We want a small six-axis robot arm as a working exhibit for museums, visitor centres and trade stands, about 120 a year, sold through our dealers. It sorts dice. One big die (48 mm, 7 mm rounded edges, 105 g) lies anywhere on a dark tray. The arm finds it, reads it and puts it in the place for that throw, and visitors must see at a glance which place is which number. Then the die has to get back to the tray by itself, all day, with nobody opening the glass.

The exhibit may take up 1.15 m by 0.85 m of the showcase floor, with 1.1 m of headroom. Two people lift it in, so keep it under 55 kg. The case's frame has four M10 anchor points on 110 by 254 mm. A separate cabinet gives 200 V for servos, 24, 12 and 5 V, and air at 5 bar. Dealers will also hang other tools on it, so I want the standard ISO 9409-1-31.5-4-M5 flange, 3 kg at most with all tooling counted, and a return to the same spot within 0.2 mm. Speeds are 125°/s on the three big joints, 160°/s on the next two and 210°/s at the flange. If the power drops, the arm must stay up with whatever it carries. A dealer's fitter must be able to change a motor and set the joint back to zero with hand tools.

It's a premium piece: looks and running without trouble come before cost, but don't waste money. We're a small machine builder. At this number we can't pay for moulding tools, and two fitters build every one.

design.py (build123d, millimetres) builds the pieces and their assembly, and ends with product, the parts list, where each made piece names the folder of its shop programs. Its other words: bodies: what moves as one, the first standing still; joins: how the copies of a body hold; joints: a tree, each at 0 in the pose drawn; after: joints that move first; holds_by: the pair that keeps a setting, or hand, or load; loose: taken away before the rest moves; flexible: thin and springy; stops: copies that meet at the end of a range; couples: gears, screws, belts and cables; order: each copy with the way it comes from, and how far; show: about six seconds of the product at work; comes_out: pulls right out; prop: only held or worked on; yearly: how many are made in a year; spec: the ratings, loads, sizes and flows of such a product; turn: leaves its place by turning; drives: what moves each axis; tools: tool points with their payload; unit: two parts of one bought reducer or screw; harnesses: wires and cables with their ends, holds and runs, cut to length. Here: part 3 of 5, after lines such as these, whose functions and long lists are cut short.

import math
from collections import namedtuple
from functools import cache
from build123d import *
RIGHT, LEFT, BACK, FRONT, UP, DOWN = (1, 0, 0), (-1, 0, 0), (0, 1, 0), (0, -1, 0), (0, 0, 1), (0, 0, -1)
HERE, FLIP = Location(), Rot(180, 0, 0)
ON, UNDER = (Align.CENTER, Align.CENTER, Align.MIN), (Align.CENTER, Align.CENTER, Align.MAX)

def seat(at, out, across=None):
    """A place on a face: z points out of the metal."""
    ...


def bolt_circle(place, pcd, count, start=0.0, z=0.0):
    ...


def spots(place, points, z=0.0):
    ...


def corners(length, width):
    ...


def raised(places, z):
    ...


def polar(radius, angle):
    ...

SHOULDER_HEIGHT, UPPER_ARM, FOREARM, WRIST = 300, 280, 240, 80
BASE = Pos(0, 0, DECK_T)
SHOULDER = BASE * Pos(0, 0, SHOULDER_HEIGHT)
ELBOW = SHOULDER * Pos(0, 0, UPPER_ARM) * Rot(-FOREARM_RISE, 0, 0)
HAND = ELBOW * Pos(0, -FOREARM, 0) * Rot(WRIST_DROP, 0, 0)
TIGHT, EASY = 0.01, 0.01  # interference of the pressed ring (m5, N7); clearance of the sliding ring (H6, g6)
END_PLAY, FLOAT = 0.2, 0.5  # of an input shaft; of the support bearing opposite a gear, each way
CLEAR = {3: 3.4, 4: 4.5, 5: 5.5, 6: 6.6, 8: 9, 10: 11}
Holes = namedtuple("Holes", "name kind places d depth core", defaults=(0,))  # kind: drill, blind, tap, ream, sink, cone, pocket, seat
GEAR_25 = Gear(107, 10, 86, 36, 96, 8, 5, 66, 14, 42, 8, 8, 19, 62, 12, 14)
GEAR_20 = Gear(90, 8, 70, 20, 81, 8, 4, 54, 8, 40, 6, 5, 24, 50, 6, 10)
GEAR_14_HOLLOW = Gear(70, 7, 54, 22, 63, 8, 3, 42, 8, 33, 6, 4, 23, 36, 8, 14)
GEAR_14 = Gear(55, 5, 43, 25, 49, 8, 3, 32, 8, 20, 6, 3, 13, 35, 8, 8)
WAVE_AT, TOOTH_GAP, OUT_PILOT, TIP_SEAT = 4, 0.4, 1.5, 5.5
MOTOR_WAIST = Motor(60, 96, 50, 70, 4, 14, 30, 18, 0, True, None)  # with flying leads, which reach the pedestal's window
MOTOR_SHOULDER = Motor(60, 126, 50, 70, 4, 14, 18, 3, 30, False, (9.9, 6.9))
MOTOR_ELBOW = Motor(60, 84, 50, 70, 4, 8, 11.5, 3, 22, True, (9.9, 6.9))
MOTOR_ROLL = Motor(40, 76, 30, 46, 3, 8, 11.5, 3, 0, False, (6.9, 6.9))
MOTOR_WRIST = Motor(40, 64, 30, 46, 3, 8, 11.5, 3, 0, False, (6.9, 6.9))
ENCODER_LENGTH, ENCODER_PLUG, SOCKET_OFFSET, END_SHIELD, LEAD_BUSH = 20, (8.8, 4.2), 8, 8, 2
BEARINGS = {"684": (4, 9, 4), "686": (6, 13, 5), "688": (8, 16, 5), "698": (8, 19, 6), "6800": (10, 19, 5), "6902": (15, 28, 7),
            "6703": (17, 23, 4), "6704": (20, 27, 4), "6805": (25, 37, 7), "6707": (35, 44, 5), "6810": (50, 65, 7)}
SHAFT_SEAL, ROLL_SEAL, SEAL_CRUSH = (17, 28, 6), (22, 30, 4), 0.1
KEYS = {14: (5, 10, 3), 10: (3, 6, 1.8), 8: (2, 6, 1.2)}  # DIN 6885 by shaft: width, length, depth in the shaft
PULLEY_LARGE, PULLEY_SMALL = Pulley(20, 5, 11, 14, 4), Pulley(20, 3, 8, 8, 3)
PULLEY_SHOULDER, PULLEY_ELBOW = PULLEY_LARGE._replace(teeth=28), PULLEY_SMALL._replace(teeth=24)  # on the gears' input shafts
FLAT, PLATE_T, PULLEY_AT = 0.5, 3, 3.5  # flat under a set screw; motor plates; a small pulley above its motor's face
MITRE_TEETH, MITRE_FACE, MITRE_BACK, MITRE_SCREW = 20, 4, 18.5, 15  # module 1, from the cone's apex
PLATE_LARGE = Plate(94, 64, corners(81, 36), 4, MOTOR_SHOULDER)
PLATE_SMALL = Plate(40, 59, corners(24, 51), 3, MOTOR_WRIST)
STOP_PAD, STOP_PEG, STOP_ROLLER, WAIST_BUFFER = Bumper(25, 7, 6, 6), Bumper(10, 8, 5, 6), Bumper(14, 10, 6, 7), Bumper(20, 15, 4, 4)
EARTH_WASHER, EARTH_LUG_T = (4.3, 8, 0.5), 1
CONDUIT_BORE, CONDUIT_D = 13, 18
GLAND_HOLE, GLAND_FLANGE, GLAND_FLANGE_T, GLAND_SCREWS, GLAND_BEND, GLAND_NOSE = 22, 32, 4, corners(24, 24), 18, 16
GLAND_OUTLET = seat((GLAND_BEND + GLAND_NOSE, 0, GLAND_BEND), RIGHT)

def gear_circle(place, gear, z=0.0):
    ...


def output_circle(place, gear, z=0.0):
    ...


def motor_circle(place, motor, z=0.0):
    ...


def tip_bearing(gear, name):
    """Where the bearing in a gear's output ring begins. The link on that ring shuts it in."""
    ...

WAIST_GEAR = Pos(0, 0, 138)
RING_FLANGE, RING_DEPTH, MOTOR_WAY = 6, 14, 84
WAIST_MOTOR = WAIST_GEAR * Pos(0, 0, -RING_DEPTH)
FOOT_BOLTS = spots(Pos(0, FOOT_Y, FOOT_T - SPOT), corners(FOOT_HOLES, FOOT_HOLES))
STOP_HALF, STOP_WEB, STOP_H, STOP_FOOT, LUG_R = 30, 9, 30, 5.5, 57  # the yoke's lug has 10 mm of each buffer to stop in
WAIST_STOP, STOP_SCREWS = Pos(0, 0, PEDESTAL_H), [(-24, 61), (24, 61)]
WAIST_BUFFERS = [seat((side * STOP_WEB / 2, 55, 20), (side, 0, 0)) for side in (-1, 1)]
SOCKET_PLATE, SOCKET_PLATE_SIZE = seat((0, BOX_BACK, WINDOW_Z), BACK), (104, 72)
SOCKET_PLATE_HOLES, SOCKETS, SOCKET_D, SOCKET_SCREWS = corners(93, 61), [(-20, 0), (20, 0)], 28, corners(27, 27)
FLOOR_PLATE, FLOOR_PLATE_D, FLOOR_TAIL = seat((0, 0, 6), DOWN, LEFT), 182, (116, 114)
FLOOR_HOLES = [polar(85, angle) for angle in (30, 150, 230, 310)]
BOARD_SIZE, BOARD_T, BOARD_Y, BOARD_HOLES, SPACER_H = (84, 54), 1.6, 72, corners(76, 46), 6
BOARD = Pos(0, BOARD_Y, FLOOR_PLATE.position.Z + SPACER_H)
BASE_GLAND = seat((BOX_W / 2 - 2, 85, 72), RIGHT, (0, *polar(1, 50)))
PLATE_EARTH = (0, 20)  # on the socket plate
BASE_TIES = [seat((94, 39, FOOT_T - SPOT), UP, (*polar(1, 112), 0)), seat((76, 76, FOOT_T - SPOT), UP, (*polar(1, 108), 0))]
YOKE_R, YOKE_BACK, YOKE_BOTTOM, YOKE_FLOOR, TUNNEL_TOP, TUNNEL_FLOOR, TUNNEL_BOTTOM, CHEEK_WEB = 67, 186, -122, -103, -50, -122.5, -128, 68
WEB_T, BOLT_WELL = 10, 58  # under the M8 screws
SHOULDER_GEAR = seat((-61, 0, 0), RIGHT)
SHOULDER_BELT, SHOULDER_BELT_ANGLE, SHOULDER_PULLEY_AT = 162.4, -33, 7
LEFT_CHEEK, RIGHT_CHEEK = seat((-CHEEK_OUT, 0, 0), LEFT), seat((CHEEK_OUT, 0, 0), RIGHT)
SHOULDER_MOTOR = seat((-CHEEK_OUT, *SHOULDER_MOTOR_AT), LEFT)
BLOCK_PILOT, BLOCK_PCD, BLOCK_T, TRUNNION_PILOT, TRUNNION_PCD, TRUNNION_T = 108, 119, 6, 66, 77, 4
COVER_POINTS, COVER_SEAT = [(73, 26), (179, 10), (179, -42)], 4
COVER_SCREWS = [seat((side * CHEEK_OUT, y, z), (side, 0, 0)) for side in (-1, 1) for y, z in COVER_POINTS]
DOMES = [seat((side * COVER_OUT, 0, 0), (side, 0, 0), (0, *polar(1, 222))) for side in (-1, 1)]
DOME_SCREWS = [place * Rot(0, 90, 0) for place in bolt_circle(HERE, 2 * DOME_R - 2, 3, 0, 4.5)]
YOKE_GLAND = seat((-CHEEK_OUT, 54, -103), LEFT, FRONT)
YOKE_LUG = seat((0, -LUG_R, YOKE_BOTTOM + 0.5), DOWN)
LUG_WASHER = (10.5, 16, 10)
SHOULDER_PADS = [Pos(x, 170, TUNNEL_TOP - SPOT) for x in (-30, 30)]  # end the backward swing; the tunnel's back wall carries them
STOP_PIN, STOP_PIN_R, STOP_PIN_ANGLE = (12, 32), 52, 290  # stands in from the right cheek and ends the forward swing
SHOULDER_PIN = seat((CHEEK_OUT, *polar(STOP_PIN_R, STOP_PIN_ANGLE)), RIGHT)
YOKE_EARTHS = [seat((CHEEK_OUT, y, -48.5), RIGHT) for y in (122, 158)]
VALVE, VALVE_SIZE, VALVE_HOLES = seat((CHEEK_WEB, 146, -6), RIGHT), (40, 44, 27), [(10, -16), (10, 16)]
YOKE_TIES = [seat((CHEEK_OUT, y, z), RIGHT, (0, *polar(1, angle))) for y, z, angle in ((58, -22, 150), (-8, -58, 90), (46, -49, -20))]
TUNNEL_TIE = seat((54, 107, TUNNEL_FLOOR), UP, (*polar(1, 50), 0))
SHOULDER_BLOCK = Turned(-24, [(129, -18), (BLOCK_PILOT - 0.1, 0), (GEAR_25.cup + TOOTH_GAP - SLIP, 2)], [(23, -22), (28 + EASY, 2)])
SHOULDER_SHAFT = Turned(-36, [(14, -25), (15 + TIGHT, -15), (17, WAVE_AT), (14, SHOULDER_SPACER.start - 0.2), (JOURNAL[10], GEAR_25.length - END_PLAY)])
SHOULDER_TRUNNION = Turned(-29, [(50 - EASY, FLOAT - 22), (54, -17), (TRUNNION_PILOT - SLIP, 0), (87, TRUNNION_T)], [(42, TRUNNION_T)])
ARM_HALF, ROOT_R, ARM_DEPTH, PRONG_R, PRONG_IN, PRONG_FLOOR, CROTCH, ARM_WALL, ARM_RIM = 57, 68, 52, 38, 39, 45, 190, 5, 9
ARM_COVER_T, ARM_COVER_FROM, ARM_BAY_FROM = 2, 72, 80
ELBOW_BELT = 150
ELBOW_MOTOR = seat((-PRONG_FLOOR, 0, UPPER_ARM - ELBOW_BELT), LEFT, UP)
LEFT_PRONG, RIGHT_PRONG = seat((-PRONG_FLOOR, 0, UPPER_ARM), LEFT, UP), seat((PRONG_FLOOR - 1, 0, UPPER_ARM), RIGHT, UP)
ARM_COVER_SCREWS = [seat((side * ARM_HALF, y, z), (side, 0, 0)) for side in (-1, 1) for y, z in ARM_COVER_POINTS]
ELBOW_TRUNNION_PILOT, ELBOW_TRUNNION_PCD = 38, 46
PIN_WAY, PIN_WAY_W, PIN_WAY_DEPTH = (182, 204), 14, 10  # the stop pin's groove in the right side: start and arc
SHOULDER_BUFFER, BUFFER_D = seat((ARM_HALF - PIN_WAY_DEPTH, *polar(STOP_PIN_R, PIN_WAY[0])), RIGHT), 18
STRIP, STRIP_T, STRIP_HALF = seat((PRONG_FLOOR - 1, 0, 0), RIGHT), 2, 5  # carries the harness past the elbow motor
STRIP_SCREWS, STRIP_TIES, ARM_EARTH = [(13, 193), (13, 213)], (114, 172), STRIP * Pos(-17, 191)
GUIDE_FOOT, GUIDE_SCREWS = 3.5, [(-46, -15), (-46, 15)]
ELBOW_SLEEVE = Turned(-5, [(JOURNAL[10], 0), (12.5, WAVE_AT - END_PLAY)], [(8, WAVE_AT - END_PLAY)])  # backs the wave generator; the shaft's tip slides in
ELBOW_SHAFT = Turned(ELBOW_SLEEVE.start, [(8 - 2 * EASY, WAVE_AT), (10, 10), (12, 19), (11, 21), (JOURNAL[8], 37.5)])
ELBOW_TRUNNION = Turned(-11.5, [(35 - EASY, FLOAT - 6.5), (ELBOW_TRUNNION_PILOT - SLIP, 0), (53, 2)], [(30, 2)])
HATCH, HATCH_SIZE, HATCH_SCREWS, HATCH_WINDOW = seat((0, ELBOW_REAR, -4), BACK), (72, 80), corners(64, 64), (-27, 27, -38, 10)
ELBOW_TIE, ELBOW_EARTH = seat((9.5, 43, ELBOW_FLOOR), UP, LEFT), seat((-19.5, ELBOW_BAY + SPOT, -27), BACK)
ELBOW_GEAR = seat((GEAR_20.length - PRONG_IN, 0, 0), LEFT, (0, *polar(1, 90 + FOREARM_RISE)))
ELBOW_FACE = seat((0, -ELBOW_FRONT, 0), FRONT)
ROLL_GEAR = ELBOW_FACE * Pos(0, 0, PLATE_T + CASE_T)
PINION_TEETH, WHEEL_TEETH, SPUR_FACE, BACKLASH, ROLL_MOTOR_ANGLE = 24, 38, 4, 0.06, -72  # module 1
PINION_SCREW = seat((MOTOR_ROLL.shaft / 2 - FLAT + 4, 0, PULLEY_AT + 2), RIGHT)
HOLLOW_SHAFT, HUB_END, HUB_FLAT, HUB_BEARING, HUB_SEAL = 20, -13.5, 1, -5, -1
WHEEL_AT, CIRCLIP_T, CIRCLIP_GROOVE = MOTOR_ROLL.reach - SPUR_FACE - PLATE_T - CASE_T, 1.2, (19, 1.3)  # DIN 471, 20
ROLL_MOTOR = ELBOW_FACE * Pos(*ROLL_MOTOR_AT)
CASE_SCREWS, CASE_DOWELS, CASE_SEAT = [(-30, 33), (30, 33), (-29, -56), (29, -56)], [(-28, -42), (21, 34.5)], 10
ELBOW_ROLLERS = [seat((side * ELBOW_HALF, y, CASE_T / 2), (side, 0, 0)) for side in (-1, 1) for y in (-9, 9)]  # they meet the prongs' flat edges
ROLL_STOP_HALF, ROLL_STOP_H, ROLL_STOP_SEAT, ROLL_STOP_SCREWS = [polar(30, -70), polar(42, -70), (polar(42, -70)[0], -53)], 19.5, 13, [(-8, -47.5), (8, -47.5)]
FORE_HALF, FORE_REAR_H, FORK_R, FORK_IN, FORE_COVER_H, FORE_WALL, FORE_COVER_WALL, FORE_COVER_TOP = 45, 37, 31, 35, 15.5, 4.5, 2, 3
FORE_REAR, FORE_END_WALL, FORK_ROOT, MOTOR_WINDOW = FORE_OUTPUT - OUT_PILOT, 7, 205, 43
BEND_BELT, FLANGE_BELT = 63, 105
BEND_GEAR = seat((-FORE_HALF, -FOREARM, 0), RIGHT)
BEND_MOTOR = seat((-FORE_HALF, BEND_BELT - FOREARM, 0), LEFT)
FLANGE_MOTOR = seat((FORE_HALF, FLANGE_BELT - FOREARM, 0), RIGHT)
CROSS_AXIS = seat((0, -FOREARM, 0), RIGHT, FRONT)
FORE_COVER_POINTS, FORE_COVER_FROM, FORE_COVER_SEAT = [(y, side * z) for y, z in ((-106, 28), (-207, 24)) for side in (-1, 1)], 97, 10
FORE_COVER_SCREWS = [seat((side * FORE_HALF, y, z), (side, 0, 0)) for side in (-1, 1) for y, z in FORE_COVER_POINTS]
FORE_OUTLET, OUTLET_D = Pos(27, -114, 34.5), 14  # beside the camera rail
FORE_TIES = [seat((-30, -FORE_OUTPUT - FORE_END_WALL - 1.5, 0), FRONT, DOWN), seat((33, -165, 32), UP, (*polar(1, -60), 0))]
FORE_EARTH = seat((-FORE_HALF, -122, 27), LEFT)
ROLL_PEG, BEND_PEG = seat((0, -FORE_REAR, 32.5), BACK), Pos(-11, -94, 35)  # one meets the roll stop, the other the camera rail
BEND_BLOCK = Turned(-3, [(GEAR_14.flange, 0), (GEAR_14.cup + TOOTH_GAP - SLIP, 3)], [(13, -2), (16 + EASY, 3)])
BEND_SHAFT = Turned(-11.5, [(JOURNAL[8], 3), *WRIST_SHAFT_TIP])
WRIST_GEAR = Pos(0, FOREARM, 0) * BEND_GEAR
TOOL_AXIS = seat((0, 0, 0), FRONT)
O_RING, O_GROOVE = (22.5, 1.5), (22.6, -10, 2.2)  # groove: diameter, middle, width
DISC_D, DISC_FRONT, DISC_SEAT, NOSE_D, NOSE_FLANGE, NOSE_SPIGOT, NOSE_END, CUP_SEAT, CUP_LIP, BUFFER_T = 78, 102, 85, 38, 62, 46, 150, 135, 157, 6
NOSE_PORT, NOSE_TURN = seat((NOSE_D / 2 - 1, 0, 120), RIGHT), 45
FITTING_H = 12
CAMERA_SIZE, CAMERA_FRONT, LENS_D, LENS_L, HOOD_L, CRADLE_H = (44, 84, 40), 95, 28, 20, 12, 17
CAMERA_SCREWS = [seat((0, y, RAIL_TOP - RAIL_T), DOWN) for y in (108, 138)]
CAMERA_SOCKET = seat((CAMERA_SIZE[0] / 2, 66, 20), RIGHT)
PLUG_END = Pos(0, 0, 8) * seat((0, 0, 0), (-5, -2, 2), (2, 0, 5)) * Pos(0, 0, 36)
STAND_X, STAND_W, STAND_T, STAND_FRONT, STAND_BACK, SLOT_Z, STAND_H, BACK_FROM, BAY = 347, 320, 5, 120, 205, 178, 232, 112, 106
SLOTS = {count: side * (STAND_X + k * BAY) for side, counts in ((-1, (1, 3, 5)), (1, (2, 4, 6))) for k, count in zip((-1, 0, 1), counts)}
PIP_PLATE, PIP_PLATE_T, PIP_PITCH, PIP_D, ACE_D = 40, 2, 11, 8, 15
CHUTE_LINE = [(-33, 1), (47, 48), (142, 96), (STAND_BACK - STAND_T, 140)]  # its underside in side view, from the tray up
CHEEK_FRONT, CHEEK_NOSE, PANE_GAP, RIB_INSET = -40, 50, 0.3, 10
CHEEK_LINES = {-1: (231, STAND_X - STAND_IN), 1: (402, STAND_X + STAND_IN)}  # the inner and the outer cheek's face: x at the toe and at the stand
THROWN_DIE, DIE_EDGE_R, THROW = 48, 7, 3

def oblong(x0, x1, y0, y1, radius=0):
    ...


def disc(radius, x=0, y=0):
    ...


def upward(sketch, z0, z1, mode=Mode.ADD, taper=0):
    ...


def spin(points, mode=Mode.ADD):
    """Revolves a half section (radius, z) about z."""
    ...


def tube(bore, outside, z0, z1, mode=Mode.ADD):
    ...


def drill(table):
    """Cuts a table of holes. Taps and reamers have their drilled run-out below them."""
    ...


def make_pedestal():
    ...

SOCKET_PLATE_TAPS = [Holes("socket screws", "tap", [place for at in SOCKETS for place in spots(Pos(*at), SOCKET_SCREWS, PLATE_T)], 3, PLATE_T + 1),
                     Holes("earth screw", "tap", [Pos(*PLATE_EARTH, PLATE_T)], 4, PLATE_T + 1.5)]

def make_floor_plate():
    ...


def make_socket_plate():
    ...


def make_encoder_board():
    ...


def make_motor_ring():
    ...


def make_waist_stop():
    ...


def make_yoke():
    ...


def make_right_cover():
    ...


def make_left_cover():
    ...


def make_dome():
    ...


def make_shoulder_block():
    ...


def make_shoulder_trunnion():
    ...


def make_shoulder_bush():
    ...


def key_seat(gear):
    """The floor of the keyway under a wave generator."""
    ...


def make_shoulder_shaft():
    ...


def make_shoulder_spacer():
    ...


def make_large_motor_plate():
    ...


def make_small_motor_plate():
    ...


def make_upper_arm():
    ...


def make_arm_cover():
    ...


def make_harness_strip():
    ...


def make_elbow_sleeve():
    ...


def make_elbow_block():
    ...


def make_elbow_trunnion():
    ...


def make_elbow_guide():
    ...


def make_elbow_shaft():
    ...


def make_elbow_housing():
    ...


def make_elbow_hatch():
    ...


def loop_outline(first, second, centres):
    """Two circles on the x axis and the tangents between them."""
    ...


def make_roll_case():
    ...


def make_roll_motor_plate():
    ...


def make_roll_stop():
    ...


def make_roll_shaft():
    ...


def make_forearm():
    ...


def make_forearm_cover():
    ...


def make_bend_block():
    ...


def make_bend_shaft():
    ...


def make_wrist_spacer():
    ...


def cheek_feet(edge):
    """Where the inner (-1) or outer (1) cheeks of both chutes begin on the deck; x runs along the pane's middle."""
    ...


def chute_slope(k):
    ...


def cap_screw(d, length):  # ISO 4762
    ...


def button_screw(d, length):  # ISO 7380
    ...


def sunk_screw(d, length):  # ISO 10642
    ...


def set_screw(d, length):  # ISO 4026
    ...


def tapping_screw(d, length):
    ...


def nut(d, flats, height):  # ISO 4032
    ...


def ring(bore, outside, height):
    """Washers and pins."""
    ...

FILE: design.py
@cache
def shaft_seal(bore, outside, width):
    with BuildPart() as part:
        spin([(bore / 2, 1), (bore / 2 + 1.5, 0), ((outside + SEAL_CRUSH) / 2, 0), ((outside + SEAL_CRUSH) / 2, width), (bore / 2, width)])
    return part.part


def bearing_inner(name):
    bore, outside, width = BEARINGS[name]
    return ring(bore, bore + 0.32 * (outside - bore), width)


def bearing_outer(name):
    bore, outside, width = BEARINGS[name]
    return ring(bore + 0.32 * (outside - bore) + 0.1, outside, width)


def make_o_ring():
    with BuildPart() as part:
        Torus(sum(O_RING) / 2, O_RING[1] / 2)
    return part.part


@cache
def make_key(shaft):
    width, length, _ = KEYS[shaft]
    with BuildPart() as part:
        with BuildSketch():
            SlotOverall(length, width)
        extrude(amount=width)
    return part.part


@cache
def circular_spline(gear):
    """The rigid ring of a strain-wave unit, with its flange."""
    teeth, room, top = (gear.cup + TOOTH_GAP) / 2, max(gear.cup, gear.out) / 2 + 1, gear.length - gear.out_t
    with BuildPart() as part:
        spin([(teeth, 0), (gear.flange / 2, 0), (gear.flange / 2, gear.flange_t), (gear.body / 2, gear.flange_t), (gear.body / 2, top),
              (room, top), (room, WAVE_AT + gear.wave_t), (teeth, WAVE_AT + gear.wave_t)])
        drill([Holes("screws", "drill", gear_circle(HERE, gear, gear.flange_t), CLEAR[gear.screw], gear.flange_t)])
    return part.part


def raceway(gear, play):
    """The vee in which the crossed rollers run."""
    r, low, high = gear.out / 2 + play, gear.length - gear.out_t + 0.4, gear.length - 4.4
    return [(r, low), (r + (high - low) / 2, (low + high) / 2), (r, high)]


@cache
def roller_ring(gear):
    """The crossed roller bearing's outer ring."""
    r, low, top = gear.out / 2 + 0.05, gear.length - gear.out_t, gear.length - 2
    with BuildPart() as part:
        spin([(r, low), *raceway(gear, 0.05), (r, top - 2), (gear.out / 2 + 3, top - 2), (gear.out / 2 + 3, top), (gear.body / 2, top), (gear.body / 2, low)])
    return part.part


@cache
def output_seal(gear):
    r, top = gear.out / 2, gear.length - 2
    with BuildPart() as part:
        spin([(r + 0.05, top - 0.6), (r + 2, top - 0.6), (r + 2, top - 2), (r + 3, top - 2), (r + 3, top), (r + 0.05, top)])
    return part.part


@cache
def output_ring(gear):
    """The crossed roller bearing's inner ring, which is the output flange."""
    low, bore = gear.length - gear.out_t, (gear.centre + EASY) / 2
    with BuildPart() as part:
        spin([(bore - 1, low), (gear.out / 2, low), *raceway(gear, 0), (gear.out / 2, gear.length), (bore, gear.length),
              (bore, gear.length - TIP_SEAT), (bore - 1, gear.length - TIP_SEAT)])
        drill([Holes("output screws", "tap", output_circle(HERE, gear), gear.out_screw, gear.out_t)])
    return part.part


@cache
def flexspline(gear):
    r, top = gear.cup / 2, gear.length - gear.out_t
    with BuildPart() as part:
        spin([(r - 0.6, WAVE_AT - 0.5), (r, WAVE_AT - 0.5), (r, top - 0.6), (r - 4, top - 0.6), (r - 4, top), (gear.centre / 2, top), (gear.centre / 2, top - 1.4), (r - 0.6, top - 1.4)])
    return part.part


def hub_flat():
    return oblong(HOLLOW_SHAFT / 2 - HUB_FLAT, HOLLOW_SHAFT / 2, -4.5, 4.5)


@cache
def wave_generator(gear):
    with BuildPart() as part:
        tube(gear.bore, gear.cup - 1.3, WAVE_AT, WAVE_AT + gear.wave_t)
        tube(gear.cup - 10, gear.cup - 4, WAVE_AT, WAVE_AT + 1, Mode.SUBTRACT)  # the thin ball bearing's gap
        if gear is GEAR_14_HOLLOW:
            tube(gear.bore, HOLLOW_SHAFT - EASY, HUB_END, HUB_SEAL)
            tube(gear.bore, ROLL_SEAL[0], HUB_SEAL, WAVE_AT)
            tube(gear.bore, 18.5, WAVE_AT + gear.wave_t, tip_bearing(gear, "6703"))
            tube(gear.bore, BEARINGS["6703"][0] + TIGHT, tip_bearing(gear, "6703"), gear.length - END_PLAY)
            tube(CIRCLIP_GROOVE[0], HOLLOW_SHAFT, WHEEL_AT - CIRCLIP_GROOVE[1], WHEEL_AT, Mode.SUBTRACT)
            upward(hub_flat(), HUB_END, HUB_BEARING, Mode.SUBTRACT)
        else:
            with Locations(key_seat(gear)):
                Box(gear.wave_t, KEYS[gear.bore][0], KEYS[gear.bore][0] + 0.2, align=ON, mode=Mode.SUBTRACT)
    return part.part


def motor_section(motor):
    return oblong(-motor.frame / 2, motor.frame / 2, -motor.frame / 2, motor.frame / 2, motor.frame / 8)


def stator_length(motor):
    return motor.length - motor.brake - ENCODER_LENGTH


def motor_sockets(motor):
    """The mouths of the power socket and the encoder socket, or the roots of their leads."""
    if motor.side:
        return [seat((motor.frame / 2, side * SOCKET_OFFSET, 6 - motor.length), RIGHT) for side in (1, -1)]
    return [seat((0, side * SOCKET_OFFSET, -motor.length), DOWN) for side in (1, -1)]


@cache
def motor_housing(motor):
    with BuildPart() as part:
        upward(motor_section(motor), -stator_length(motor), 0)
        Cylinder(motor.pilot / 2, 2.5, align=ON)
        tube(0, motor.frame - 5, 3 - stator_length(motor), -END_SHIELD, Mode.SUBTRACT)
        Hole((motor.shaft + 3.1) / 2)
        drill([Holes("flange screws", "drill", motor_circle(HERE, motor), motor.screw, END_SHIELD + 1)])
    return part.part


@cache
def motor_winding(motor):
    with BuildPart() as part:
        tube(motor.frame / 2 + 1, motor.frame - 5, 5 - stator_length(motor), -END_SHIELD - 2)
        with PolarLocations(motor.frame / 3, 9):
            Box(motor.frame / 5, 2, 2 * motor.length, mode=Mode.SUBTRACT)
    return part.part

@cache
def motor_rotor(motor):
    """Shaft, magnets, brake disc and encoder disc."""
    back = -stator_length(motor)
    with BuildPart() as part:
        tube(0, motor.shaft + 3, back - motor.brake - 2, motor.collar)
        tube(0, motor.shaft, motor.collar, motor.reach)
        tube(0, motor.frame / 2, back + 3.2, -END_SHIELD - 0.2)
        tube(0, motor.frame - 14, back - motor.brake - 3, back - motor.brake - 2)
        if motor.brake:
            tube(0, motor.frame - 14, back - 4, back - 1)
        if motor is MOTOR_WAIST:
            with BuildSketch(Pos(0, 0, RING_DEPTH) * key_seat(GEAR_25)):
                SlotOverall(KEYS[motor.shaft][1], KEYS[motor.shaft][0])
            extrude(amount=KEYS[motor.shaft][0])
            tube(0, 4, motor.reach - 10, motor.reach, Mode.SUBTRACT)
        else:
            with Locations(seat((motor.shaft / 2 - FLAT, 0, motor.reach), RIGHT, UP)):
                Box(16, motor.shaft, 2, align=ON, mode=Mode.SUBTRACT)
    return part.part


@cache
def motor_brake(motor):
    back = -stator_length(motor)
    with BuildPart() as part:
        upward(motor_section(motor), back - motor.brake, back)
        tube(0, motor.frame - 12, back - 4.3, back, Mode.SUBTRACT)
        tube(0, motor.shaft + 5, back - motor.brake, back, Mode.SUBTRACT)
    return part.part


@cache
def motor_encoder(motor):
    with BuildPart() as part:
        upward(motor_section(motor), -motor.length, ENCODER_LENGTH - motor.length)
        tube(0, motor.frame - 8, ENCODER_LENGTH - motor.length - 8, ENCODER_LENGTH - motor.length, Mode.SUBTRACT)
        for mouth, size in zip(motor_sockets(motor), (motor.plug, ENCODER_PLUG)):
            with Locations(mouth):
                if motor.plug:
                    Box(size[0] + 0.4, size[1] + 0.4, 6.5, align=UNDER, mode=Mode.SUBTRACT)
                else:
                    Cylinder(4, LEAD_BUSH, align=ON)
    return part.part


def pulley_radius(pulley):
    """Over the teeth: the belt's cords run an eighth of a pitch further out."""
    return pulley.teeth * pulley.pitch / (2 * math.pi) - pulley.pitch / 8


def pulley_screw(pulley, length):
    return seat((pulley.bore / 2 - FLAT + length, 0, pulley.width / 2), RIGHT)


@cache
def make_pulley(pulley):
    r = pulley_radius(pulley)
    with BuildPart() as part:
        with BuildSketch():
            Circle(r)
            with PolarLocations(r - 0.1 * pulley.pitch, pulley.teeth):
                Circle(0.3 * pulley.pitch, mode=Mode.SUBTRACT)
        extrude(amount=pulley.width)
        tube(0, 2 * r + 4, 0, 0.7)
        tube(0, 2 * r + 4, pulley.width - 0.7, pulley.width)
        Hole(pulley.bore / 2)
        drill([Holes("set screw", "drill", [seat((r, 0, pulley.width / 2), RIGHT)], pulley.screw, r)])
    return part.part


def make_belt(first, second, centres):
    """The belt's back, on the tips of both pulleys."""
    a, b, back = pulley_radius(first) + 0.02, pulley_radius(second) + 0.02, first.pitch / 3
    with BuildPart() as part:
        upward(loop_outline(a + back, b + back, centres), 1, first.width - 1)
        upward(loop_outline(a, b, centres), 1, first.width - 1, Mode.SUBTRACT)
    return part.part


def spur_teeth(teeth, first):
    """A wheel of module 1 and 20 degrees, with a tooth at the angle first."""
    pitch, pressure = teeth / 2, math.radians(20)
    base, root, tip = pitch * math.cos(pressure), pitch - 1.25, pitch + 1

    def flank(radius, middle, side):
        lean = math.acos(min(base / radius, 1))
        half = (math.pi / 2 - BACKLASH) / teeth + math.tan(pressure) - pressure - math.tan(lean) + lean
        return polar(radius, middle + side * math.degrees(half))

    with BuildSketch(mode=Mode.PRIVATE) as sketch:
        with BuildLine():
            for middle in (first + 360 * k / teeth for k in range(teeth)):
                for side in (-1, 1):
                    Line(flank(root, middle, side), flank(base, middle, side))
                    ThreePointArc(*[flank(radius, middle, side) for radius in (base, pitch, tip)])
                Line(flank(tip, middle, -1), flank(tip, middle, 1))
                Line(flank(root, middle, 1), flank(root, middle + 360 / teeth, -1))
        make_face()
    return sketch.sketch


def make_roll_pinion():
    with BuildPart() as part:
        upward(spur_teeth(PINION_TEETH, ROLL_MOTOR_ANGLE + 180 + 180 / PINION_TEETH), MOTOR_ROLL.reach - SPUR_FACE, MOTOR_ROLL.reach)
        tube(0, 16, PULLEY_AT, MOTOR_ROLL.reach)
        Hole(MOTOR_ROLL.shaft / 2)
        drill([Holes("set screw", "drill", raised([PINION_SCREW], 1), 3, 6)])
    return part.part


def make_roll_wheel():
    with BuildPart() as part:
        upward(spur_teeth(WHEEL_TEETH, ROLL_MOTOR_ANGLE), WHEEL_AT, WHEEL_AT + SPUR_FACE)
        tube(0, HOLLOW_SHAFT + 2, WHEEL_AT, HUB_BEARING)
        Hole(HOLLOW_SHAFT / 2)
        upward(hub_flat(), WHEEL_AT, HUB_BEARING)
    return part.part


def make_circlip():
    r = CIRCLIP_GROOVE[0] / 2
    with BuildPart() as part:
        with BuildSketch():
            add(disc(r + 2, -0.6))
            with Locations(polar(r + 2, 16), polar(r + 2, -16)):
                Circle(1.9)
                Circle(1, mode=Mode.SUBTRACT)
            Circle(r, mode=Mode.SUBTRACT)
            add(oblong(0, 2 * r, -1.5, 1.5), mode=Mode.SUBTRACT)
        extrude(amount=CIRCLIP_T)
    return part.part


@cache
def make_mitre_gear():
    cone = MITRE_TEETH / 2 * math.sqrt(2)
    flank = [(-1.4, 0.92), (-0.5, 0.84), (0, 0.72), (0.5, 0.53), (1, 0.29)]
    with BuildPart(mode=Mode.PRIVATE) as tooth:
        for reach in (cone, cone - MITRE_FACE):
            with BuildSketch(Plane(origin=(reach / math.sqrt(2), 0, reach / math.sqrt(2)), x_dir=(1, 0, -1), z_dir=(1, 0, 1))):
                Polygon(*[(h * reach / cone, side * w * reach / cone) for side in (-1, 1) for h, w in flank[::-side]], align=None)
        loft(ruled=True)
    with BuildPart() as part:
        spin([(4, 7.9), (6.6, 7.9), (9.1, 10.85), (8, 12), (8, MITRE_BACK), (4, MITRE_BACK)])
        with PolarLocations(0, MITRE_TEETH, 90 / MITRE_TEETH):
            add(tooth.part)
        drill([Holes("set screw", "drill", [seat((8, 0, MITRE_SCREW), RIGHT)], 3, 8)])
    return part.part


@cache
def make_bumper(size):
    with BuildPart() as part:
        spin([(0, -size.reach), (size.stud / 2, -size.reach), (size.stud / 2, 0), (size.d / 2, 0), (size.d / 2, size.height, 1.5), (0, size.height)])
    return part.part


@cache
def make_gland():  # its two halves close on the conduit and on the bundle's glue-lined shrink sleeve; drawn closed
    bend = Axis((GLAND_BEND, 0, 0), BACK)
    with BuildPart() as part:
        with BuildSketch():
            RectangleRounded(GLAND_FLANGE, GLAND_FLANGE, 4)
            with Locations(*GLAND_SCREWS):
                Circle(CLEAR[3] / 2, mode=Mode.SUBTRACT)
        extrude(amount=GLAND_FLANGE_T)
        tube(0, GLAND_HOLE - 0.4, -8, 0)
        revolve(disc(CONDUIT_BORE / 2 + 2), bend, 90)
        with Locations(GLAND_OUTLET):
            Cylinder(CONDUIT_D / 2 + 3, GLAND_NOSE, align=UNDER)
            CounterBoreHole(CONDUIT_BORE / 2, CONDUIT_D / 2, GLAND_NOSE - 3, GLAND_NOSE)
        revolve(disc(CONDUIT_BORE / 2), bend, 90, mode=Mode.SUBTRACT)
        spin([(0, -8), (GLAND_HOLE / 2 - 2, -8), (CONDUIT_BORE / 2, 0), (0, 0)], Mode.SUBTRACT)
    return part.part


TIE_MOUNT_H = 3.5


@cache
def make_tie_mount():
    """A saddle for a cable tie, on an M4 stud; the cable lies along x."""
    with BuildPart() as part:
        Box(10, 8, TIE_MOUNT_H, align=ON)
        with Locations((0, 0, 1)):
            Box(4, 8, 1.4, align=ON, mode=Mode.SUBTRACT)
        Cylinder(2, 4, align=UNDER)
    return part.part


SOCKET_BACK = 12


@cache
def make_socket():
    """A round flanged receptacle."""
    with BuildPart() as part:
        upward(oblong(-17.5, 17.5, -17.5, 17.5, 4), 0, 3)
        tube(0, SOCKET_D, -SOCKET_BACK, 17)
        tube(0, SOCKET_D - 4, 6, 17, Mode.SUBTRACT)
        with Locations((0, SOCKET_D / 2 - 2.5, 6)):
            Box(2, 2, 10, align=ON)  # the key
        with Locations(*SOCKET_SCREWS):
            Hole(CLEAR[3] / 2)
    return part.part


@cache
def make_spacer():
    with BuildPart() as part:
        with BuildSketch():
            RegularPolygon(2.75, 6, major_radius=False)
        extrude(amount=SPACER_H)
        Cylinder(1.5, 4, align=UNDER)
        tube(0, 3, 1, SPACER_H, Mode.SUBTRACT)
    return part.part


def make_bolt_cap():
    with BuildPart() as part:
        tube(0, BOLT_WELL, -1.2, 0)
        tube(BOLT_WELL - 3, BOLT_WELL + 0.3, -10, -1.2)
    return part.part


VALVE_PORTS = [seat((-VALVE_SIZE[0] / 2, y, 20), LEFT) for y in (-14, 0, 14)]  # air, coil, vacuum


def make_valve():
    with BuildPart() as part:
        with BuildSketch():
            RectangleRounded(*VALVE_SIZE[:2], 4)
        extrude(amount=VALVE_SIZE[2])
        drill([Holes("screw heads", "sink", spots(HERE, VALVE_HOLES, VALVE_SIZE[2]), 6.5, VALVE_SIZE[2] - 15), Holes("screws", "drill", spots(HERE, VALVE_HOLES, 15), CLEAR[3], 15)])
        with Locations(VALVE_PORTS[1]):
            Box(6.2, 4.9, 5, align=UNDER, mode=Mode.SUBTRACT)
    return part.part


def make_grommet():
    with BuildPart() as part:
        spin([(5.5, -5.5), (8.5, -5.5), (8.5, -4.2), (OUTLET_D / 2, -4.2), (OUTLET_D / 2, 0), (9, 0), (9, 2, 1), (5.5, 2, 1)])
    return part.part


def make_fitting():
    with BuildPart() as part:
        spin([(1.2, -4), (2.5, -4), (2.5, 0), (4.5, 0), (4.5, 9), (3.2, 9), (3.2, 10.5), (4.2, 10.5), (4.2, FITTING_H), (1.2, FITTING_H)])
    return part.part


def make_suction_cup():
    """Its sponge rim is wider than any pip reaches, so it seals on all six faces of a die."""
    lip = CUP_LIP - CUP_SEAT
    with BuildPart() as part:
        spin([(1.5, -6), (3, -6), (3, 0), (6, 0), (6, 8), (10, 12), (6.5, 16), (11, lip - 3), (11, lip), (3, lip), (3, 16.5), (1.5, 16)])
    return part.part


LENS = seat((0, 0, CAMERA_SIZE[2] / 2 + 2), FRONT)


def make_camera():
    wide, long, high = CAMERA_SIZE
    with BuildPart() as part:
        upward(oblong(-wide / 2, wide / 2, 0, long), 0, high)
        fillet(part.edges().filter_by(Axis.Y), 1.5)
        drill([Holes("C-mount", "drill", [LENS], 25.4, 6), Holes("socket", "drill", [CAMERA_SOCKET], 9, 6),
               Holes("foot", "drill", [seat((0, place.position.Y - CAMERA_FRONT, 0), DOWN) for place in CAMERA_SCREWS], 4, 8)])
    return part.part


def make_lens():
    r = LENS_D / 2
    with BuildPart() as part:
        spin([(0, -4), (12.7, -4), (12.7, 0), (r, 0), (r, 8), (r - 1, 8), (r - 1, 10), (r, 10), (r, LENS_L), (12.75, LENS_L), (12.75, LENS_L - 3), (0, LENS_L - 3)])  # C-mount, 1"-32
    return part.part


def make_lens_hood():
    r = LENS_D / 2
    with BuildPart() as part:
        spin([(0, -2.5), (12.75, -2.5), (12.75, 0), (r, 0), (r, HOOD_L), (r - 1.5, HOOD_L), (r - 5, HOOD_L - 7), (0, HOOD_L - 5)])  # filter thread M25.5x0.5
    return part.part


def make_camera_plug():
    with BuildPart() as part:
        spin([(0, -6), (4.5, -6), (4.5, 0), (7, 0), (7, 15, 3), (0, 15)])
        with Locations(PLUG_END):
            Cone(5.5, 4.5, 36, align=UNDER)
    return part.part


def make_knob():
    with BuildPart() as part:
        spin([(0, -14), (2.5, -14), (2.5, 0), (10, 0), (10, 7), (9, 8), (0, 8)])
        with PolarLocations(10.3, 20):
            Cylinder(0.8, 8, align=ON, mode=Mode.SUBTRACT)
    return part.part


PIPS = {1: [(0, 0)], 2: [(-1, 1), (1, -1)], 3: [(-1, 1), (0, 0), (1, -1)], 4: corners(2, 2), 5: [*corners(2, 2), (0, 0)], 6: [*corners(2, 2), (-1, 0), (1, 0)]}
DIE_FACES = {count: seat((0, 0, 0), way) for count, way in zip(PIPS, (FRONT, LEFT, UP, DOWN, RIGHT, BACK))}


@cache
def make_die(edge):
    with BuildPart() as part:
        Box(edge, edge, edge)
        fillet(part.edges(), DIE_EDGE_R)
        drill([Holes("pips", "sink", [face * Pos(x * edge / 4, y * edge / 4, edge / 2) for count, face in DIE_FACES.items() if count > 1 for x, y in PIPS[count]], 0.19 * edge, 3),
               Holes("ace", "sink", raised([DIE_FACES[1]], edge / 2), edge / 3, 3)])
    return part.part


# ================================================================ places of pulleys and stands
SHOULDER_DRIVEN = SHOULDER * SHOULDER_GEAR * Pos(0, 0, SHOULDER_SHAFT.start)
SHOULDER_DRIVER = SHOULDER * SHOULDER_MOTOR * Pos(0, 0, SHOULDER_PULLEY_AT)
ELBOW_DRIVEN = ELBOW * ELBOW_GEAR * Pos(0, 0, ELBOW_SHAFT.outside[-1][1] - PULLEY_SMALL.width)
ELBOW_DRIVER = SHOULDER * ELBOW_MOTOR * Pos(0, 0, PULLEY_AT)
ROLL_CASE = ELBOW * ELBOW_FACE * Pos(0, 0, PLATE_T)
BEND_DRIVEN = ELBOW * BEND_GEAR * Pos(0, 0, BEND_SHAFT.start)
BEND_DRIVER = ELBOW * BEND_MOTOR * Pos(0, 0, PULLEY_AT)
CROSS = HAND * Pos(0, FOREARM, 0) * CROSS_AXIS
FLANGE_DRIVEN = CROSS * Pos(0, 0, FORE_HALF + PULLEY_AT)
FLANGE_DRIVER = ELBOW * FLANGE_MOTOR * Pos(0, 0, PULLEY_AT)
MITRE_SET_SCREW = seat((8 - FLAT, 0, MITRE_SCREW), RIGHT)
TOOL = HAND * TOOL_AXIS
SUCKER = TOOL * Rot(0, 0, NOSE_TURN)
EARTHS = [BASE * SOCKET_PLATE * Pos(*PLATE_EARTH) * FLIP, *[SHOULDER * place for place in (*YOKE_EARTHS, ARM_EARTH)], ELBOW * ELBOW_EARTH, ELBOW * FORE_EARTH]
STANDS = [Pos(side * STAND_X, 0, 0) for side in (-1, 1)]


def uprights(*middles):
    return [stand * seat((x - STAND_T / 2, 0, 0), RIGHT) for stand in STANDS for x in middles]


def slopes(k):
    slope = Pos(0, *CHUTE_LINE[k]) * Rot(chute_slope(k), 0, 0)
    return [slope * Pos(0, 0, STAND_T) * Rot(0, 180, 0), slope]


def cheeks(edge):
    return [foot * seat((0, STAND_T / 2, 0), FRONT) for foot in cheek_feet(edge)]


CHUTE_RIBS = [seat((side * (toe - edge * RIB_INSET) - STAND_T / 2, 0, 0), RIGHT) for side in (-1, 1) for edge, (toe, _) in CHEEK_LINES.items()]
PIP_PLATES = {count: BASE * seat((x, STAND_FRONT, SLOT_Z + PIP_PLATE / 2), FRONT) for count, x in SLOTS.items()}
BLANK_PLATES = [seat((x, STAND_BACK, STAND_H - PIP_PLATE / 2), BACK) for x in SLOTS.values()]


if __name__ == "__main__":
    assembly = Compound(children=[
        # base
        BASE * make_pedestal(),  # Pedestal-1
        *[BASE * place * ring(10.5, 20, 2) for place in FOOT_BOLTS],  # Foot washer
        *[BASE * place * cap_screw(10, 30) for place in raised(FOOT_BOLTS, 2)],  # Foot bolt
        BASE * Pos(0, 0, FLOOR_PLATE.position.Z - PLATE_T) * make_floor_plate(),  # Floor plate-1
        *[BASE * place * button_screw(4, 8) for place in spots(FLOOR_PLATE, FLOOR_HOLES, PLATE_T)],  # Floor plate screw
        *[BASE * place * make_spacer() for place in spots(BOARD, BOARD_HOLES, -SPACER_H)],  # Board spacer
        BASE * BOARD * make_encoder_board(),  # Encoder board-1
        *[BASE * place * cap_screw(3, 6) for place in spots(BOARD, BOARD_HOLES, BOARD_T)],  # Board screw
        BASE * SOCKET_PLATE * make_socket_plate(),  # Socket plate-1
        *[BASE * place * button_screw(4, 10) for place in spots(SOCKET_PLATE, SOCKET_PLATE_HOLES, PLATE_T)],  # Socket plate screw
        BASE * SOCKET_PLATE * Pos(*SOCKETS[0], PLATE_T) * make_socket(),  # Power socket-1
        BASE * SOCKET_PLATE * Pos(*SOCKETS[1], PLATE_T) * make_socket(),  # Encoder socket-1
        *[BASE * SOCKET_PLATE * place * button_screw(3, 6) for place in raised(SOCKET_PLATE_TAPS[0].places, 3)],  # Socket screw
        *[place * ring(*EARTH_WASHER) for place in EARTHS],  # Earth lock washer
        *[place * button_screw(4, 8) for place in raised(EARTHS, EARTH_WASHER[2] + EARTH_LUG_T)],  # Earth screw
        BASE * SOCKET_PLATE * Pos(*PLATE_EARTH, PLATE_T) * nut(4, 7, 3.2),  # Earth nut-1
        BASE * BASE_GLAND * make_gland(),  # Gland-1
        *[BASE * place * cap_screw(3, 10) for place in spots(BASE_GLAND, GLAND_SCREWS, GLAND_FLANGE_T)],  # Gland screw
        *[BASE * place * make_tie_mount() for place in BASE_TIES],  # Tie mount
        BASE * WAIST_STOP * make_waist_stop(),  # Waist stop-1
        *[BASE * place * cap_screw(6, 14) for place in spots(WAIST_STOP, STOP_SCREWS, STOP_FOOT)],  # Waist stop screw
        *[BASE * WAIST_STOP * place * make_bumper(WAIST_BUFFER) for place in WAIST_BUFFERS],  # Waist buffer
        # waist drive
        BASE * WAIST_GEAR * make_motor_ring(),  # Motor ring-1
        BASE * WAIST_GEAR * Pos(0, 0, -SHAFT_SEAL[2]) * shaft_seal(*SHAFT_SEAL),  # Shaft seal-1
        BASE * WAIST_MOTOR * Rot(0, 0, 90) * motor_housing(MOTOR_WAIST),  # Waist motor housing-1
        BASE * WAIST_MOTOR * Rot(0, 0, 90) * motor_winding(MOTOR_WAIST),  # Waist motor winding-1
        BASE * WAIST_MOTOR * Rot(0, 0, 90) * motor_encoder(MOTOR_WAIST),  # Waist motor encoder-1
        BASE * WAIST_MOTOR * Rot(0, 0, 90) * motor_rotor(MOTOR_WAIST),  # Waist motor rotor-1
        *[BASE * place * cap_screw(4, 16) for place in motor_circle(WAIST_GEAR, MOTOR_WAIST, -5)],  # Waist motor screw
        BASE * WAIST_GEAR * Rot(0, 0, 90) * circular_spline(GEAR_25),  # Gear 25 circular spline-1
        BASE * WAIST_GEAR * Rot(0, 0, 90) * roller_ring(GEAR_25),  # Gear 25 roller ring-1
        BASE * WAIST_GEAR * Rot(0, 0, 90) * output_seal(GEAR_25),  # Gear 25 seal-1
        BASE * WAIST_GEAR * Rot(0, 0, 90) * output_ring(GEAR_25),  # Gear 25 output ring-1
        BASE * WAIST_GEAR * Rot(0, 0, 90) * flexspline(GEAR_25),  # Gear 25 flexspline-1
        BASE * WAIST_GEAR * Rot(0, 0, 90) * wave_generator(GEAR_25),  # Gear 25 wave generator-1
        BASE * WAIST_MOTOR * Pos(0, 0, MOTOR_WAIST.reach) * ring(4.3, 16, 2),  # Wave generator cap-1
        BASE * WAIST_MOTOR * Pos(0, 0, MOTOR_WAIST.reach + 2) * cap_screw(4, 10),  # Cap screw-1
        *[BASE * place * cap_screw(5, 25) for place in gear_circle(WAIST_GEAR, GEAR_25, GEAR_25.flange_t)],  # Waist gear screw
        # yoke
        SHOULDER * make_yoke(),  # Yoke-1
        *[BASE * place * cap_screw(8, 20) for place in output_circle(WAIST_GEAR, GEAR_25, WEB_T)],  # Output bolt
        SHOULDER * Pos(0, 0, YOKE_FLOOR) * make_bolt_cap(),  # Bolt cap-1
        SHOULDER * YOKE_LUG * ring(*LUG_WASHER),  # Lug washer-1
        SHOULDER * YOKE_LUG * Pos(0, 0, LUG_WASHER[2]) * cap_screw(10, 20),  # Stop lug-1
        SHOULDER * SHOULDER_PIN * Pos(0, 0, 0.5 - STOP_PIN[1]) * ring(0, *STOP_PIN),  # Stop pin-1
        *[SHOULDER * place * make_bumper(STOP_PAD) for place in SHOULDER_PADS],  # Stop pad
        SHOULDER * YOKE_GLAND * make_gland(),  # Gland-2
        *[SHOULDER * place * cap_screw(3, 10) for place in spots(YOKE_GLAND, GLAND_SCREWS, GLAND_FLANGE_T)],  # Gland screw
        *[SHOULDER * place * make_tie_mount() for place in (*YOKE_TIES, TUNNEL_TIE)],  # Tie mount
        SHOULDER * VALVE * make_valve(),  # Vacuum valve-1
        *[SHOULDER * place * cap_screw(3, 20) for place in spots(VALVE, VALVE_HOLES, 15)],  # Valve screw
        SHOULDER * make_left_cover(),  # Left cover-1
        SHOULDER * make_right_cover(),  # Right cover-1
        *[SHOULDER * place * cap_screw(4, 12) for place in raised(COVER_SCREWS, COVER_SEAT)],  # Cover screw
        *[SHOULDER * place * make_dome() for place in DOMES],  # Dome
        *[SHOULDER * place * tapping_screw(2.9, 9.5) for place in [dome * screw for dome in DOMES for screw in DOME_SCREWS]],  # Dome screw
        # shoulder drive
        SHOULDER * SHOULDER_GEAR * make_shoulder_block(),  # Shoulder block-1
        *[SHOULDER * place * cap_screw(5, 16) for place in bolt_circle(LEFT_CHEEK, BLOCK_PCD, 6, 0, BLOCK_T)],  # Shoulder block screw
        SHOULDER * SHOULDER_GEAR * circular_spline(GEAR_25),  # Gear 25 circular spline-2
        SHOULDER * SHOULDER_GEAR * roller_ring(GEAR_25),  # Gear 25 roller ring-2
        SHOULDER * SHOULDER_GEAR * output_seal(GEAR_25),  # Gear 25 seal-2
        SHOULDER * SHOULDER_GEAR * output_ring(GEAR_25),  # Gear 25 output ring-2
        SHOULDER * SHOULDER_GEAR * flexspline(GEAR_25),  # Gear 25 flexspline-2
        SHOULDER * SHOULDER_GEAR * wave_generator(GEAR_25),  # Gear 25 wave generator-2
        *[SHOULDER * place * cap_screw(5, 20) for place in gear_circle(SHOULDER_GEAR, GEAR_25, GEAR_25.flange_t)],  # Shoulder gear screw
        SHOULDER * SHOULDER_GEAR * make_shoulder_shaft(),  # Shoulder shaft-1
        SHOULDER * SHOULDER_GEAR * key_seat(GEAR_25) * make_key(14),  # Key 5-1
        SHOULDER * SHOULDER_GEAR * make_shoulder_spacer(),  # Shoulder spacer-1
        SHOULDER * SHOULDER_GEAR * Pos(0, 0, SHOULDER_BLOCK.inside[0][1]) * bearing_inner("6902"),  # Bearing 6902 inner ring-1
        SHOULDER * SHOULDER_GEAR * Pos(0, 0, SHOULDER_BLOCK.inside[0][1]) * bearing_outer("6902"),  # Bearing 6902 outer ring-1
        SHOULDER * SHOULDER_GEAR * Pos(0, 0, tip_bearing(GEAR_25, "6800")) * bearing_inner("6800"),  # Bearing 6800 inner ring-1
        SHOULDER * SHOULDER_GEAR * Pos(0, 0, tip_bearing(GEAR_25, "6800")) * bearing_outer("6800"),  # Bearing 6800 outer ring-1
        SHOULDER * SHOULDER_GEAR * Pos(0, 0, -SHAFT_SEAL[2]) * shaft_seal(*SHAFT_SEAL),  # Shaft seal-2
        SHOULDER_DRIVEN * make_pulley(PULLEY_SHOULDER),  # Shoulder pulley-1
        SHOULDER_DRIVEN * pulley_screw(PULLEY_SHOULDER, 6) * set_screw(4, 6),  # Shoulder pulley screw-1
        SHOULDER * SHOULDER_MOTOR * motor_housing(MOTOR_SHOULDER),  # Shoulder motor housing-1
        SHOULDER * SHOULDER_MOTOR * motor_winding(MOTOR_SHOULDER),  # Shoulder motor winding-1
        SHOULDER * SHOULDER_MOTOR * motor_brake(MOTOR_SHOULDER),  # Shoulder motor brake-1
        SHOULDER * SHOULDER_MOTOR * motor_encoder(MOTOR_SHOULDER),  # Shoulder motor encoder-1
        SHOULDER * SHOULDER_MOTOR * motor_rotor(MOTOR_SHOULDER),  # Shoulder motor rotor-1
        SHOULDER * SHOULDER_MOTOR * make_large_motor_plate(),  # Large motor plate-1
        *[SHOULDER * place * button_screw(4, 10) for place in motor_circle(SHOULDER_MOTOR, MOTOR_SHOULDER, PLATE_T)],  # Large motor screw
        *[SHOULDER * place * cap_screw(4, 10) for place in spots(SHOULDER_MOTOR, PLATE_LARGE.slots, PLATE_T)],  # Large plate screw
        SHOULDER_DRIVER * make_pulley(PULLEY_LARGE),  # Large pulley-1
        SHOULDER_DRIVER * pulley_screw(PULLEY_LARGE, 6) * set_screw(4, 6),  # Large pulley screw-1
        SHOULDER_DRIVEN * Rot(0, 0, SHOULDER_BELT_ANGLE) * make_belt(PULLEY_SHOULDER, PULLEY_LARGE, SHOULDER_BELT),  # Shoulder belt-1
        SHOULDER * RIGHT_CHEEK * make_shoulder_trunnion(),  # Shoulder trunnion-1
        *[SHOULDER * place * button_screw(4, 12) for place in bolt_circle(RIGHT_CHEEK, TRUNNION_PCD, 6, 0, TRUNNION_T)],  # Shoulder trunnion screw
        SHOULDER * RIGHT_CHEEK * make_shoulder_bush(),  # Shoulder bush-1
        SHOULDER * RIGHT_CHEEK * Pos(0, 0, SHOULDER_TRUNNION.start) * bearing_inner("6810"),  # Bearing 6810 inner ring-1
        SHOULDER * RIGHT_CHEEK * Pos(0, 0, SHOULDER_TRUNNION.start) * bearing_outer("6810"),  # Bearing 6810 outer ring-1
        # upper arm
        SHOULDER * make_upper_arm(),  # Upper arm-1
        *[SHOULDER * place * cap_screw(8, 20) for place in output_circle(SHOULDER_GEAR, GEAR_25, WEB_T)],  # Output bolt
        *[SHOULDER * place * make_arm_cover() for place in [seat((x, 0, 0), RIGHT) for x in (-ARM_HALF - ARM_COVER_T, ARM_HALF)]],  # Arm cover
        *[SHOULDER * place * button_screw(3, 8) for place in raised(ARM_COVER_SCREWS, ARM_COVER_T)],  # Arm cover screw
        SHOULDER * SHOULDER_BUFFER * ring(0, BUFFER_D, PIN_WAY_DEPTH),  # Shoulder buffer-1
        SHOULDER * STRIP * make_harness_strip(),  # Harness strip-1
        *[SHOULDER * place * button_screw(3, 6) for place in spots(STRIP, STRIP_SCREWS, STRIP_T)],  # Strip screw
        # elbow drive
        SHOULDER * ELBOW_MOTOR * motor_housing(MOTOR_ELBOW),  # Elbow motor housing-1
        SHOULDER * ELBOW_MOTOR * motor_winding(MOTOR_ELBOW),  # Elbow motor winding-1
        SHOULDER * ELBOW_MOTOR * motor_brake(MOTOR_ELBOW),  # Elbow motor brake-1
        SHOULDER * ELBOW_MOTOR * motor_encoder(MOTOR_ELBOW),  # Elbow motor encoder-1
        SHOULDER * ELBOW_MOTOR * motor_rotor(MOTOR_ELBOW),  # Elbow motor rotor-1
        SHOULDER * ELBOW_MOTOR * make_large_motor_plate(),  # Large motor plate-2
        *[SHOULDER * place * button_screw(4, 10) for place in motor_circle(ELBOW_MOTOR, MOTOR_ELBOW, PLATE_T)],  # Large motor screw
        *[SHOULDER * place * cap_screw(4, 10) for place in spots(ELBOW_MOTOR, PLATE_LARGE.slots, PLATE_T)],  # Large plate screw
        ELBOW_DRIVER * make_pulley(PULLEY_SMALL),  # Small pulley-1
        ELBOW_DRIVER * pulley_screw(PULLEY_SMALL, 4) * set_screw(3, 4),  # Small pulley screw-1
        ELBOW_DRIVER * make_belt(PULLEY_SMALL, PULLEY_ELBOW, ELBOW_BELT),  # Elbow belt-1
        ELBOW * ELBOW_GEAR * make_elbow_block(),  # Elbow block-1
        *[ELBOW * place * cap_screw(5, 16) for place in output_circle(ELBOW_GEAR, GEAR_20, 9)],  # Elbow bolt
        ELBOW * ELBOW_GEAR * make_elbow_shaft(),  # Elbow shaft-1
        ELBOW * ELBOW_GEAR * key_seat(GEAR_20) * make_key(10),  # Key 3-1
        ELBOW * ELBOW_GEAR * Pos(0, 0, ELBOW_SHAFT.outside[3][1]) * bearing_inner("698"),  # Bearing 698 inner ring-1
        ELBOW * ELBOW_GEAR * Pos(0, 0, ELBOW_SHAFT.outside[3][1]) * bearing_outer("698"),  # Bearing 698 outer ring-1
        ELBOW * ELBOW_GEAR * make_elbow_sleeve(),  # Elbow sleeve-1
        ELBOW * ELBOW_GEAR * Pos(0, 0, ELBOW_SLEEVE.start) * bearing_inner("6800"),  # Bearing 6800 inner ring-2
        ELBOW * ELBOW_GEAR * Pos(0, 0, ELBOW_SLEEVE.start) * bearing_outer("6800"),  # Bearing 6800 outer ring-2
        ELBOW_DRIVEN * make_pulley(PULLEY_ELBOW),  # Elbow pulley-1
        ELBOW_DRIVEN * pulley_screw(PULLEY_ELBOW, 4) * set_screw(3, 4),  # Elbow pulley screw-1
        ELBOW * ELBOW_GEAR * circular_spline(GEAR_20),  # Gear 20 circular spline-1
        ELBOW * ELBOW_GEAR * roller_ring(GEAR_20),  # Gear 20 roller ring-1
        ELBOW * ELBOW_GEAR * output_seal(GEAR_20),  # Gear 20 seal-1
        ELBOW * ELBOW_GEAR * output_ring(GEAR_20),  # Gear 20 output ring-1
        ELBOW * ELBOW_GEAR * flexspline(GEAR_20),  # Gear 20 flexspline-1
        ELBOW * ELBOW_GEAR * wave_generator(GEAR_20),  # Gear 20 wave generator-1
        *[ELBOW * place * cap_screw(4, 14) for place in gear_circle(ELBOW_GEAR, GEAR_20, GEAR_20.flange_t)],  # Elbow gear screw
        SHOULDER * RIGHT_PRONG * make_elbow_trunnion(),  # Elbow trunnion-1
        *[SHOULDER * place * button_screw(3, 6) for place in bolt_circle(RIGHT_PRONG, ELBOW_TRUNNION_PCD, 4, 45, 2)],  # Elbow trunnion screw
        SHOULDER * RIGHT_PRONG * make_elbow_guide(),  # Elbow guide-1

        *[SHOULDER * place * button_screw(3, 8) for place in spots(RIGHT_PRONG, GUIDE_SCREWS, GUIDE_FOOT)],  # Guide screw
        SHOULDER * RIGHT_PRONG * Pos(0, 0, ELBOW_TRUNNION.start) * bearing_inner("6707"),  # Bearing 6707 inner ring-1
        SHOULDER * RIGHT_PRONG * Pos(0, 0, ELBOW_TRUNNION.start) * bearing_outer("6707"),  # Bearing 6707 outer ring-1
        # elbow housing and roll drive
        ELBOW * make_elbow_housing(),  # Elbow housing-1
        ELBOW * HATCH * make_elbow_hatch(),  # Elbow hatch-1
        *[ELBOW * place * button_screw(3, 8) for place in spots(HATCH, HATCH_SCREWS, ARM_COVER_T)],  # Hatch screw
        ELBOW * ELBOW_TIE * make_tie_mount(),  # Tie mount-7
        ELBOW * ELBOW_FACE * make_roll_motor_plate(),  # Roll motor plate-1
        ROLL_CASE * make_roll_case(),  # Roll case-1
        *[ROLL_CASE * place * make_bumper(STOP_ROLLER) for place in ELBOW_ROLLERS],  # Stop roller
        ELBOW * ROLL_GEAR * make_roll_stop(),  # Roll stop-1
        *[ELBOW * place * cap_screw(4, 20) for place in spots(ROLL_GEAR, ROLL_STOP_SCREWS, ROLL_STOP_SEAT)],  # Roll stop screw
        *[ELBOW * place * cap_screw(4, 20) for place in spots(ELBOW_FACE, CASE_SCREWS, PLATE_T + CASE_SEAT)],  # Roll case screw
        *[ELBOW * place * ring(0, 4, 16) for place in spots(ELBOW_FACE, CASE_DOWELS, -7)],  # Case dowel
        ELBOW * ROLL_MOTOR * motor_housing(MOTOR_ROLL),  # Roll motor housing-1
        ELBOW * ROLL_MOTOR * motor_winding(MOTOR_ROLL),  # Roll motor winding-1
        ELBOW * ROLL_MOTOR * motor_encoder(MOTOR_ROLL),  # Roll motor encoder-1
        ELBOW * ROLL_MOTOR * motor_rotor(MOTOR_ROLL),  # Roll motor rotor-1
        *[ELBOW * place * sunk_screw(3, 8) for place in motor_circle(ROLL_MOTOR, MOTOR_ROLL, PLATE_T)],  # Small motor screw
        ELBOW * ROLL_MOTOR * make_roll_pinion(),  # Roll pinion-1
        ELBOW * ROLL_MOTOR * PINION_SCREW * set_screw(3, 4),  # Pinion screw-1
        ELBOW * ROLL_GEAR * make_roll_wheel(),  # Roll wheel-1
        ELBOW * ROLL_GEAR * Pos(0, 0, WHEEL_AT - CIRCLIP_T) * make_circlip(),  # Circlip-1
        ELBOW * ROLL_GEAR * Pos(0, 0, HUB_BEARING) * bearing_inner("6704"),  # Bearing 6704 inner ring-1
        ELBOW * ROLL_GEAR * Pos(0, 0, HUB_BEARING) * bearing_outer("6704"),  # Bearing 6704 outer ring-1
        ELBOW * ROLL_GEAR * Pos(0, 0, HUB_SEAL) * shaft_seal(*ROLL_SEAL),  # Roll seal-1
        ELBOW * ROLL_GEAR * Pos(0, 0, tip_bearing(GEAR_14_HOLLOW, "6703")) * bearing_inner("6703"),  # Bearing 6703 inner ring-1
        ELBOW * ROLL_GEAR * Pos(0, 0, tip_bearing(GEAR_14_HOLLOW, "6703")) * bearing_outer("6703"),  # Bearing 6703 outer ring-1
        ELBOW * ROLL_GEAR * circular_spline(GEAR_14_HOLLOW),  # Roll gear circular spline-1
        ELBOW * ROLL_GEAR * roller_ring(GEAR_14_HOLLOW),  # Roll gear roller ring-1
        ELBOW * ROLL_GEAR * output_seal(GEAR_14_HOLLOW),  # Roll gear seal-1
        ELBOW * ROLL_GEAR * output_ring(GEAR_14_HOLLOW),  # Roll gear output ring-1
        ELBOW * ROLL_GEAR * flexspline(GEAR_14_HOLLOW),  # Roll gear flexspline-1
        ELBOW * ROLL_GEAR * wave_generator(GEAR_14_HOLLOW),  # Roll gear wave generator-1
        *[ELBOW * place * cap_screw(3, 12) for place in gear_circle(ROLL_GEAR, GEAR_14_HOLLOW, GEAR_14_HOLLOW.flange_t)],  # Roll gear screw
        # forearm
        ELBOW * make_forearm(),  # Forearm-1
        ELBOW * ROLL_GEAR * make_roll_shaft(),  # Roll shaft-1
        *[ELBOW * place * cap_screw(4, 14) for place in output_circle(ROLL_GEAR, GEAR_14_HOLLOW, FORE_END_WALL)],  # Roll bolt
        *[ELBOW * place * make_forearm_cover() for place in [Rot(0, 180, 0), HERE]],  # Forearm cover
        *[ELBOW * place * cap_screw(3, 16) for place in raised(FORE_COVER_SCREWS, FORE_COVER_SEAT)],  # Forearm cover screw
        ELBOW * FORE_OUTLET * make_grommet(),  # Grommet-1
        *[ELBOW * place * make_bumper(STOP_PEG) for place in [ROLL_PEG, BEND_PEG]],  # Stop peg
        *[ELBOW * place * make_tie_mount() for place in FORE_TIES],  # Tie mount
        # bend drive
        ELBOW * BEND_MOTOR * motor_housing(MOTOR_WRIST),  # Wrist motor housing-1
        ELBOW * BEND_MOTOR * motor_winding(MOTOR_WRIST),  # Wrist motor winding-1
        ELBOW * BEND_MOTOR * motor_encoder(MOTOR_WRIST),  # Wrist motor encoder-1
        ELBOW * BEND_MOTOR * motor_rotor(MOTOR_WRIST),  # Wrist motor rotor-1
        ELBOW * BEND_MOTOR * make_small_motor_plate(),  # Small motor plate-1
        *[ELBOW * place * sunk_screw(3, 8) for place in motor_circle(BEND_MOTOR, MOTOR_WRIST, PLATE_T)],  # Small motor screw
        *[ELBOW * place * cap_screw(3, 8) for place in spots(BEND_MOTOR, PLATE_SMALL.slots, PLATE_T)],  # Small plate screw
        BEND_DRIVER * make_pulley(PULLEY_SMALL),  # Small pulley-2
        BEND_DRIVER * pulley_screw(PULLEY_SMALL, 4) * set_screw(3, 4),  # Small pulley screw-2
        BEND_DRIVEN * make_pulley(PULLEY_SMALL),  # Small pulley-3
        BEND_DRIVEN * pulley_screw(PULLEY_SMALL, 4) * set_screw(3, 4),  # Small pulley screw-3
        BEND_DRIVEN * make_belt(PULLEY_SMALL, PULLEY_SMALL, BEND_BELT),  # Bend belt-1
        ELBOW * BEND_GEAR * make_bend_block(),  # Bend block-1
        ELBOW * BEND_GEAR * make_bend_shaft(),  # Bend shaft-1
        ELBOW * BEND_GEAR * key_seat(GEAR_14) * make_key(8),  # Key 2-1
        ELBOW * BEND_GEAR * make_wrist_spacer(),  # Wrist spacer-1
        ELBOW * BEND_GEAR * Pos(0, 0, BEND_BLOCK.inside[0][1]) * bearing_inner("688"),  # Bearing 688 inner ring-1
        ELBOW * BEND_GEAR * Pos(0, 0, BEND_BLOCK.inside[0][1]) * bearing_outer("688"),  # Bearing 688 outer ring-1
        ELBOW * BEND_GEAR * Pos(0, 0, tip_bearing(GEAR_14, "686")) * bearing_inner("686"),  # Bearing 686 inner ring-1
        ELBOW * BEND_GEAR * Pos(0, 0, tip_bearing(GEAR_14, "686")) * bearing_outer("686"),  # Bearing 686 outer ring-1
        ELBOW * BEND_GEAR * circular_spline(GEAR_14),  # Bend gear circular spline-1
        ELBOW * BEND_GEAR * roller_ring(GEAR_14),  # Bend gear roller ring-1
        ELBOW * BEND_GEAR * output_seal(GEAR_14),  # Bend gear seal-1
        HAND * WRIST_GEAR * output_ring(GEAR_14),  # Bend gear output ring-1
        ELBOW * BEND_GEAR * flexspline(GEAR_14),  # Bend gear flexspline-1
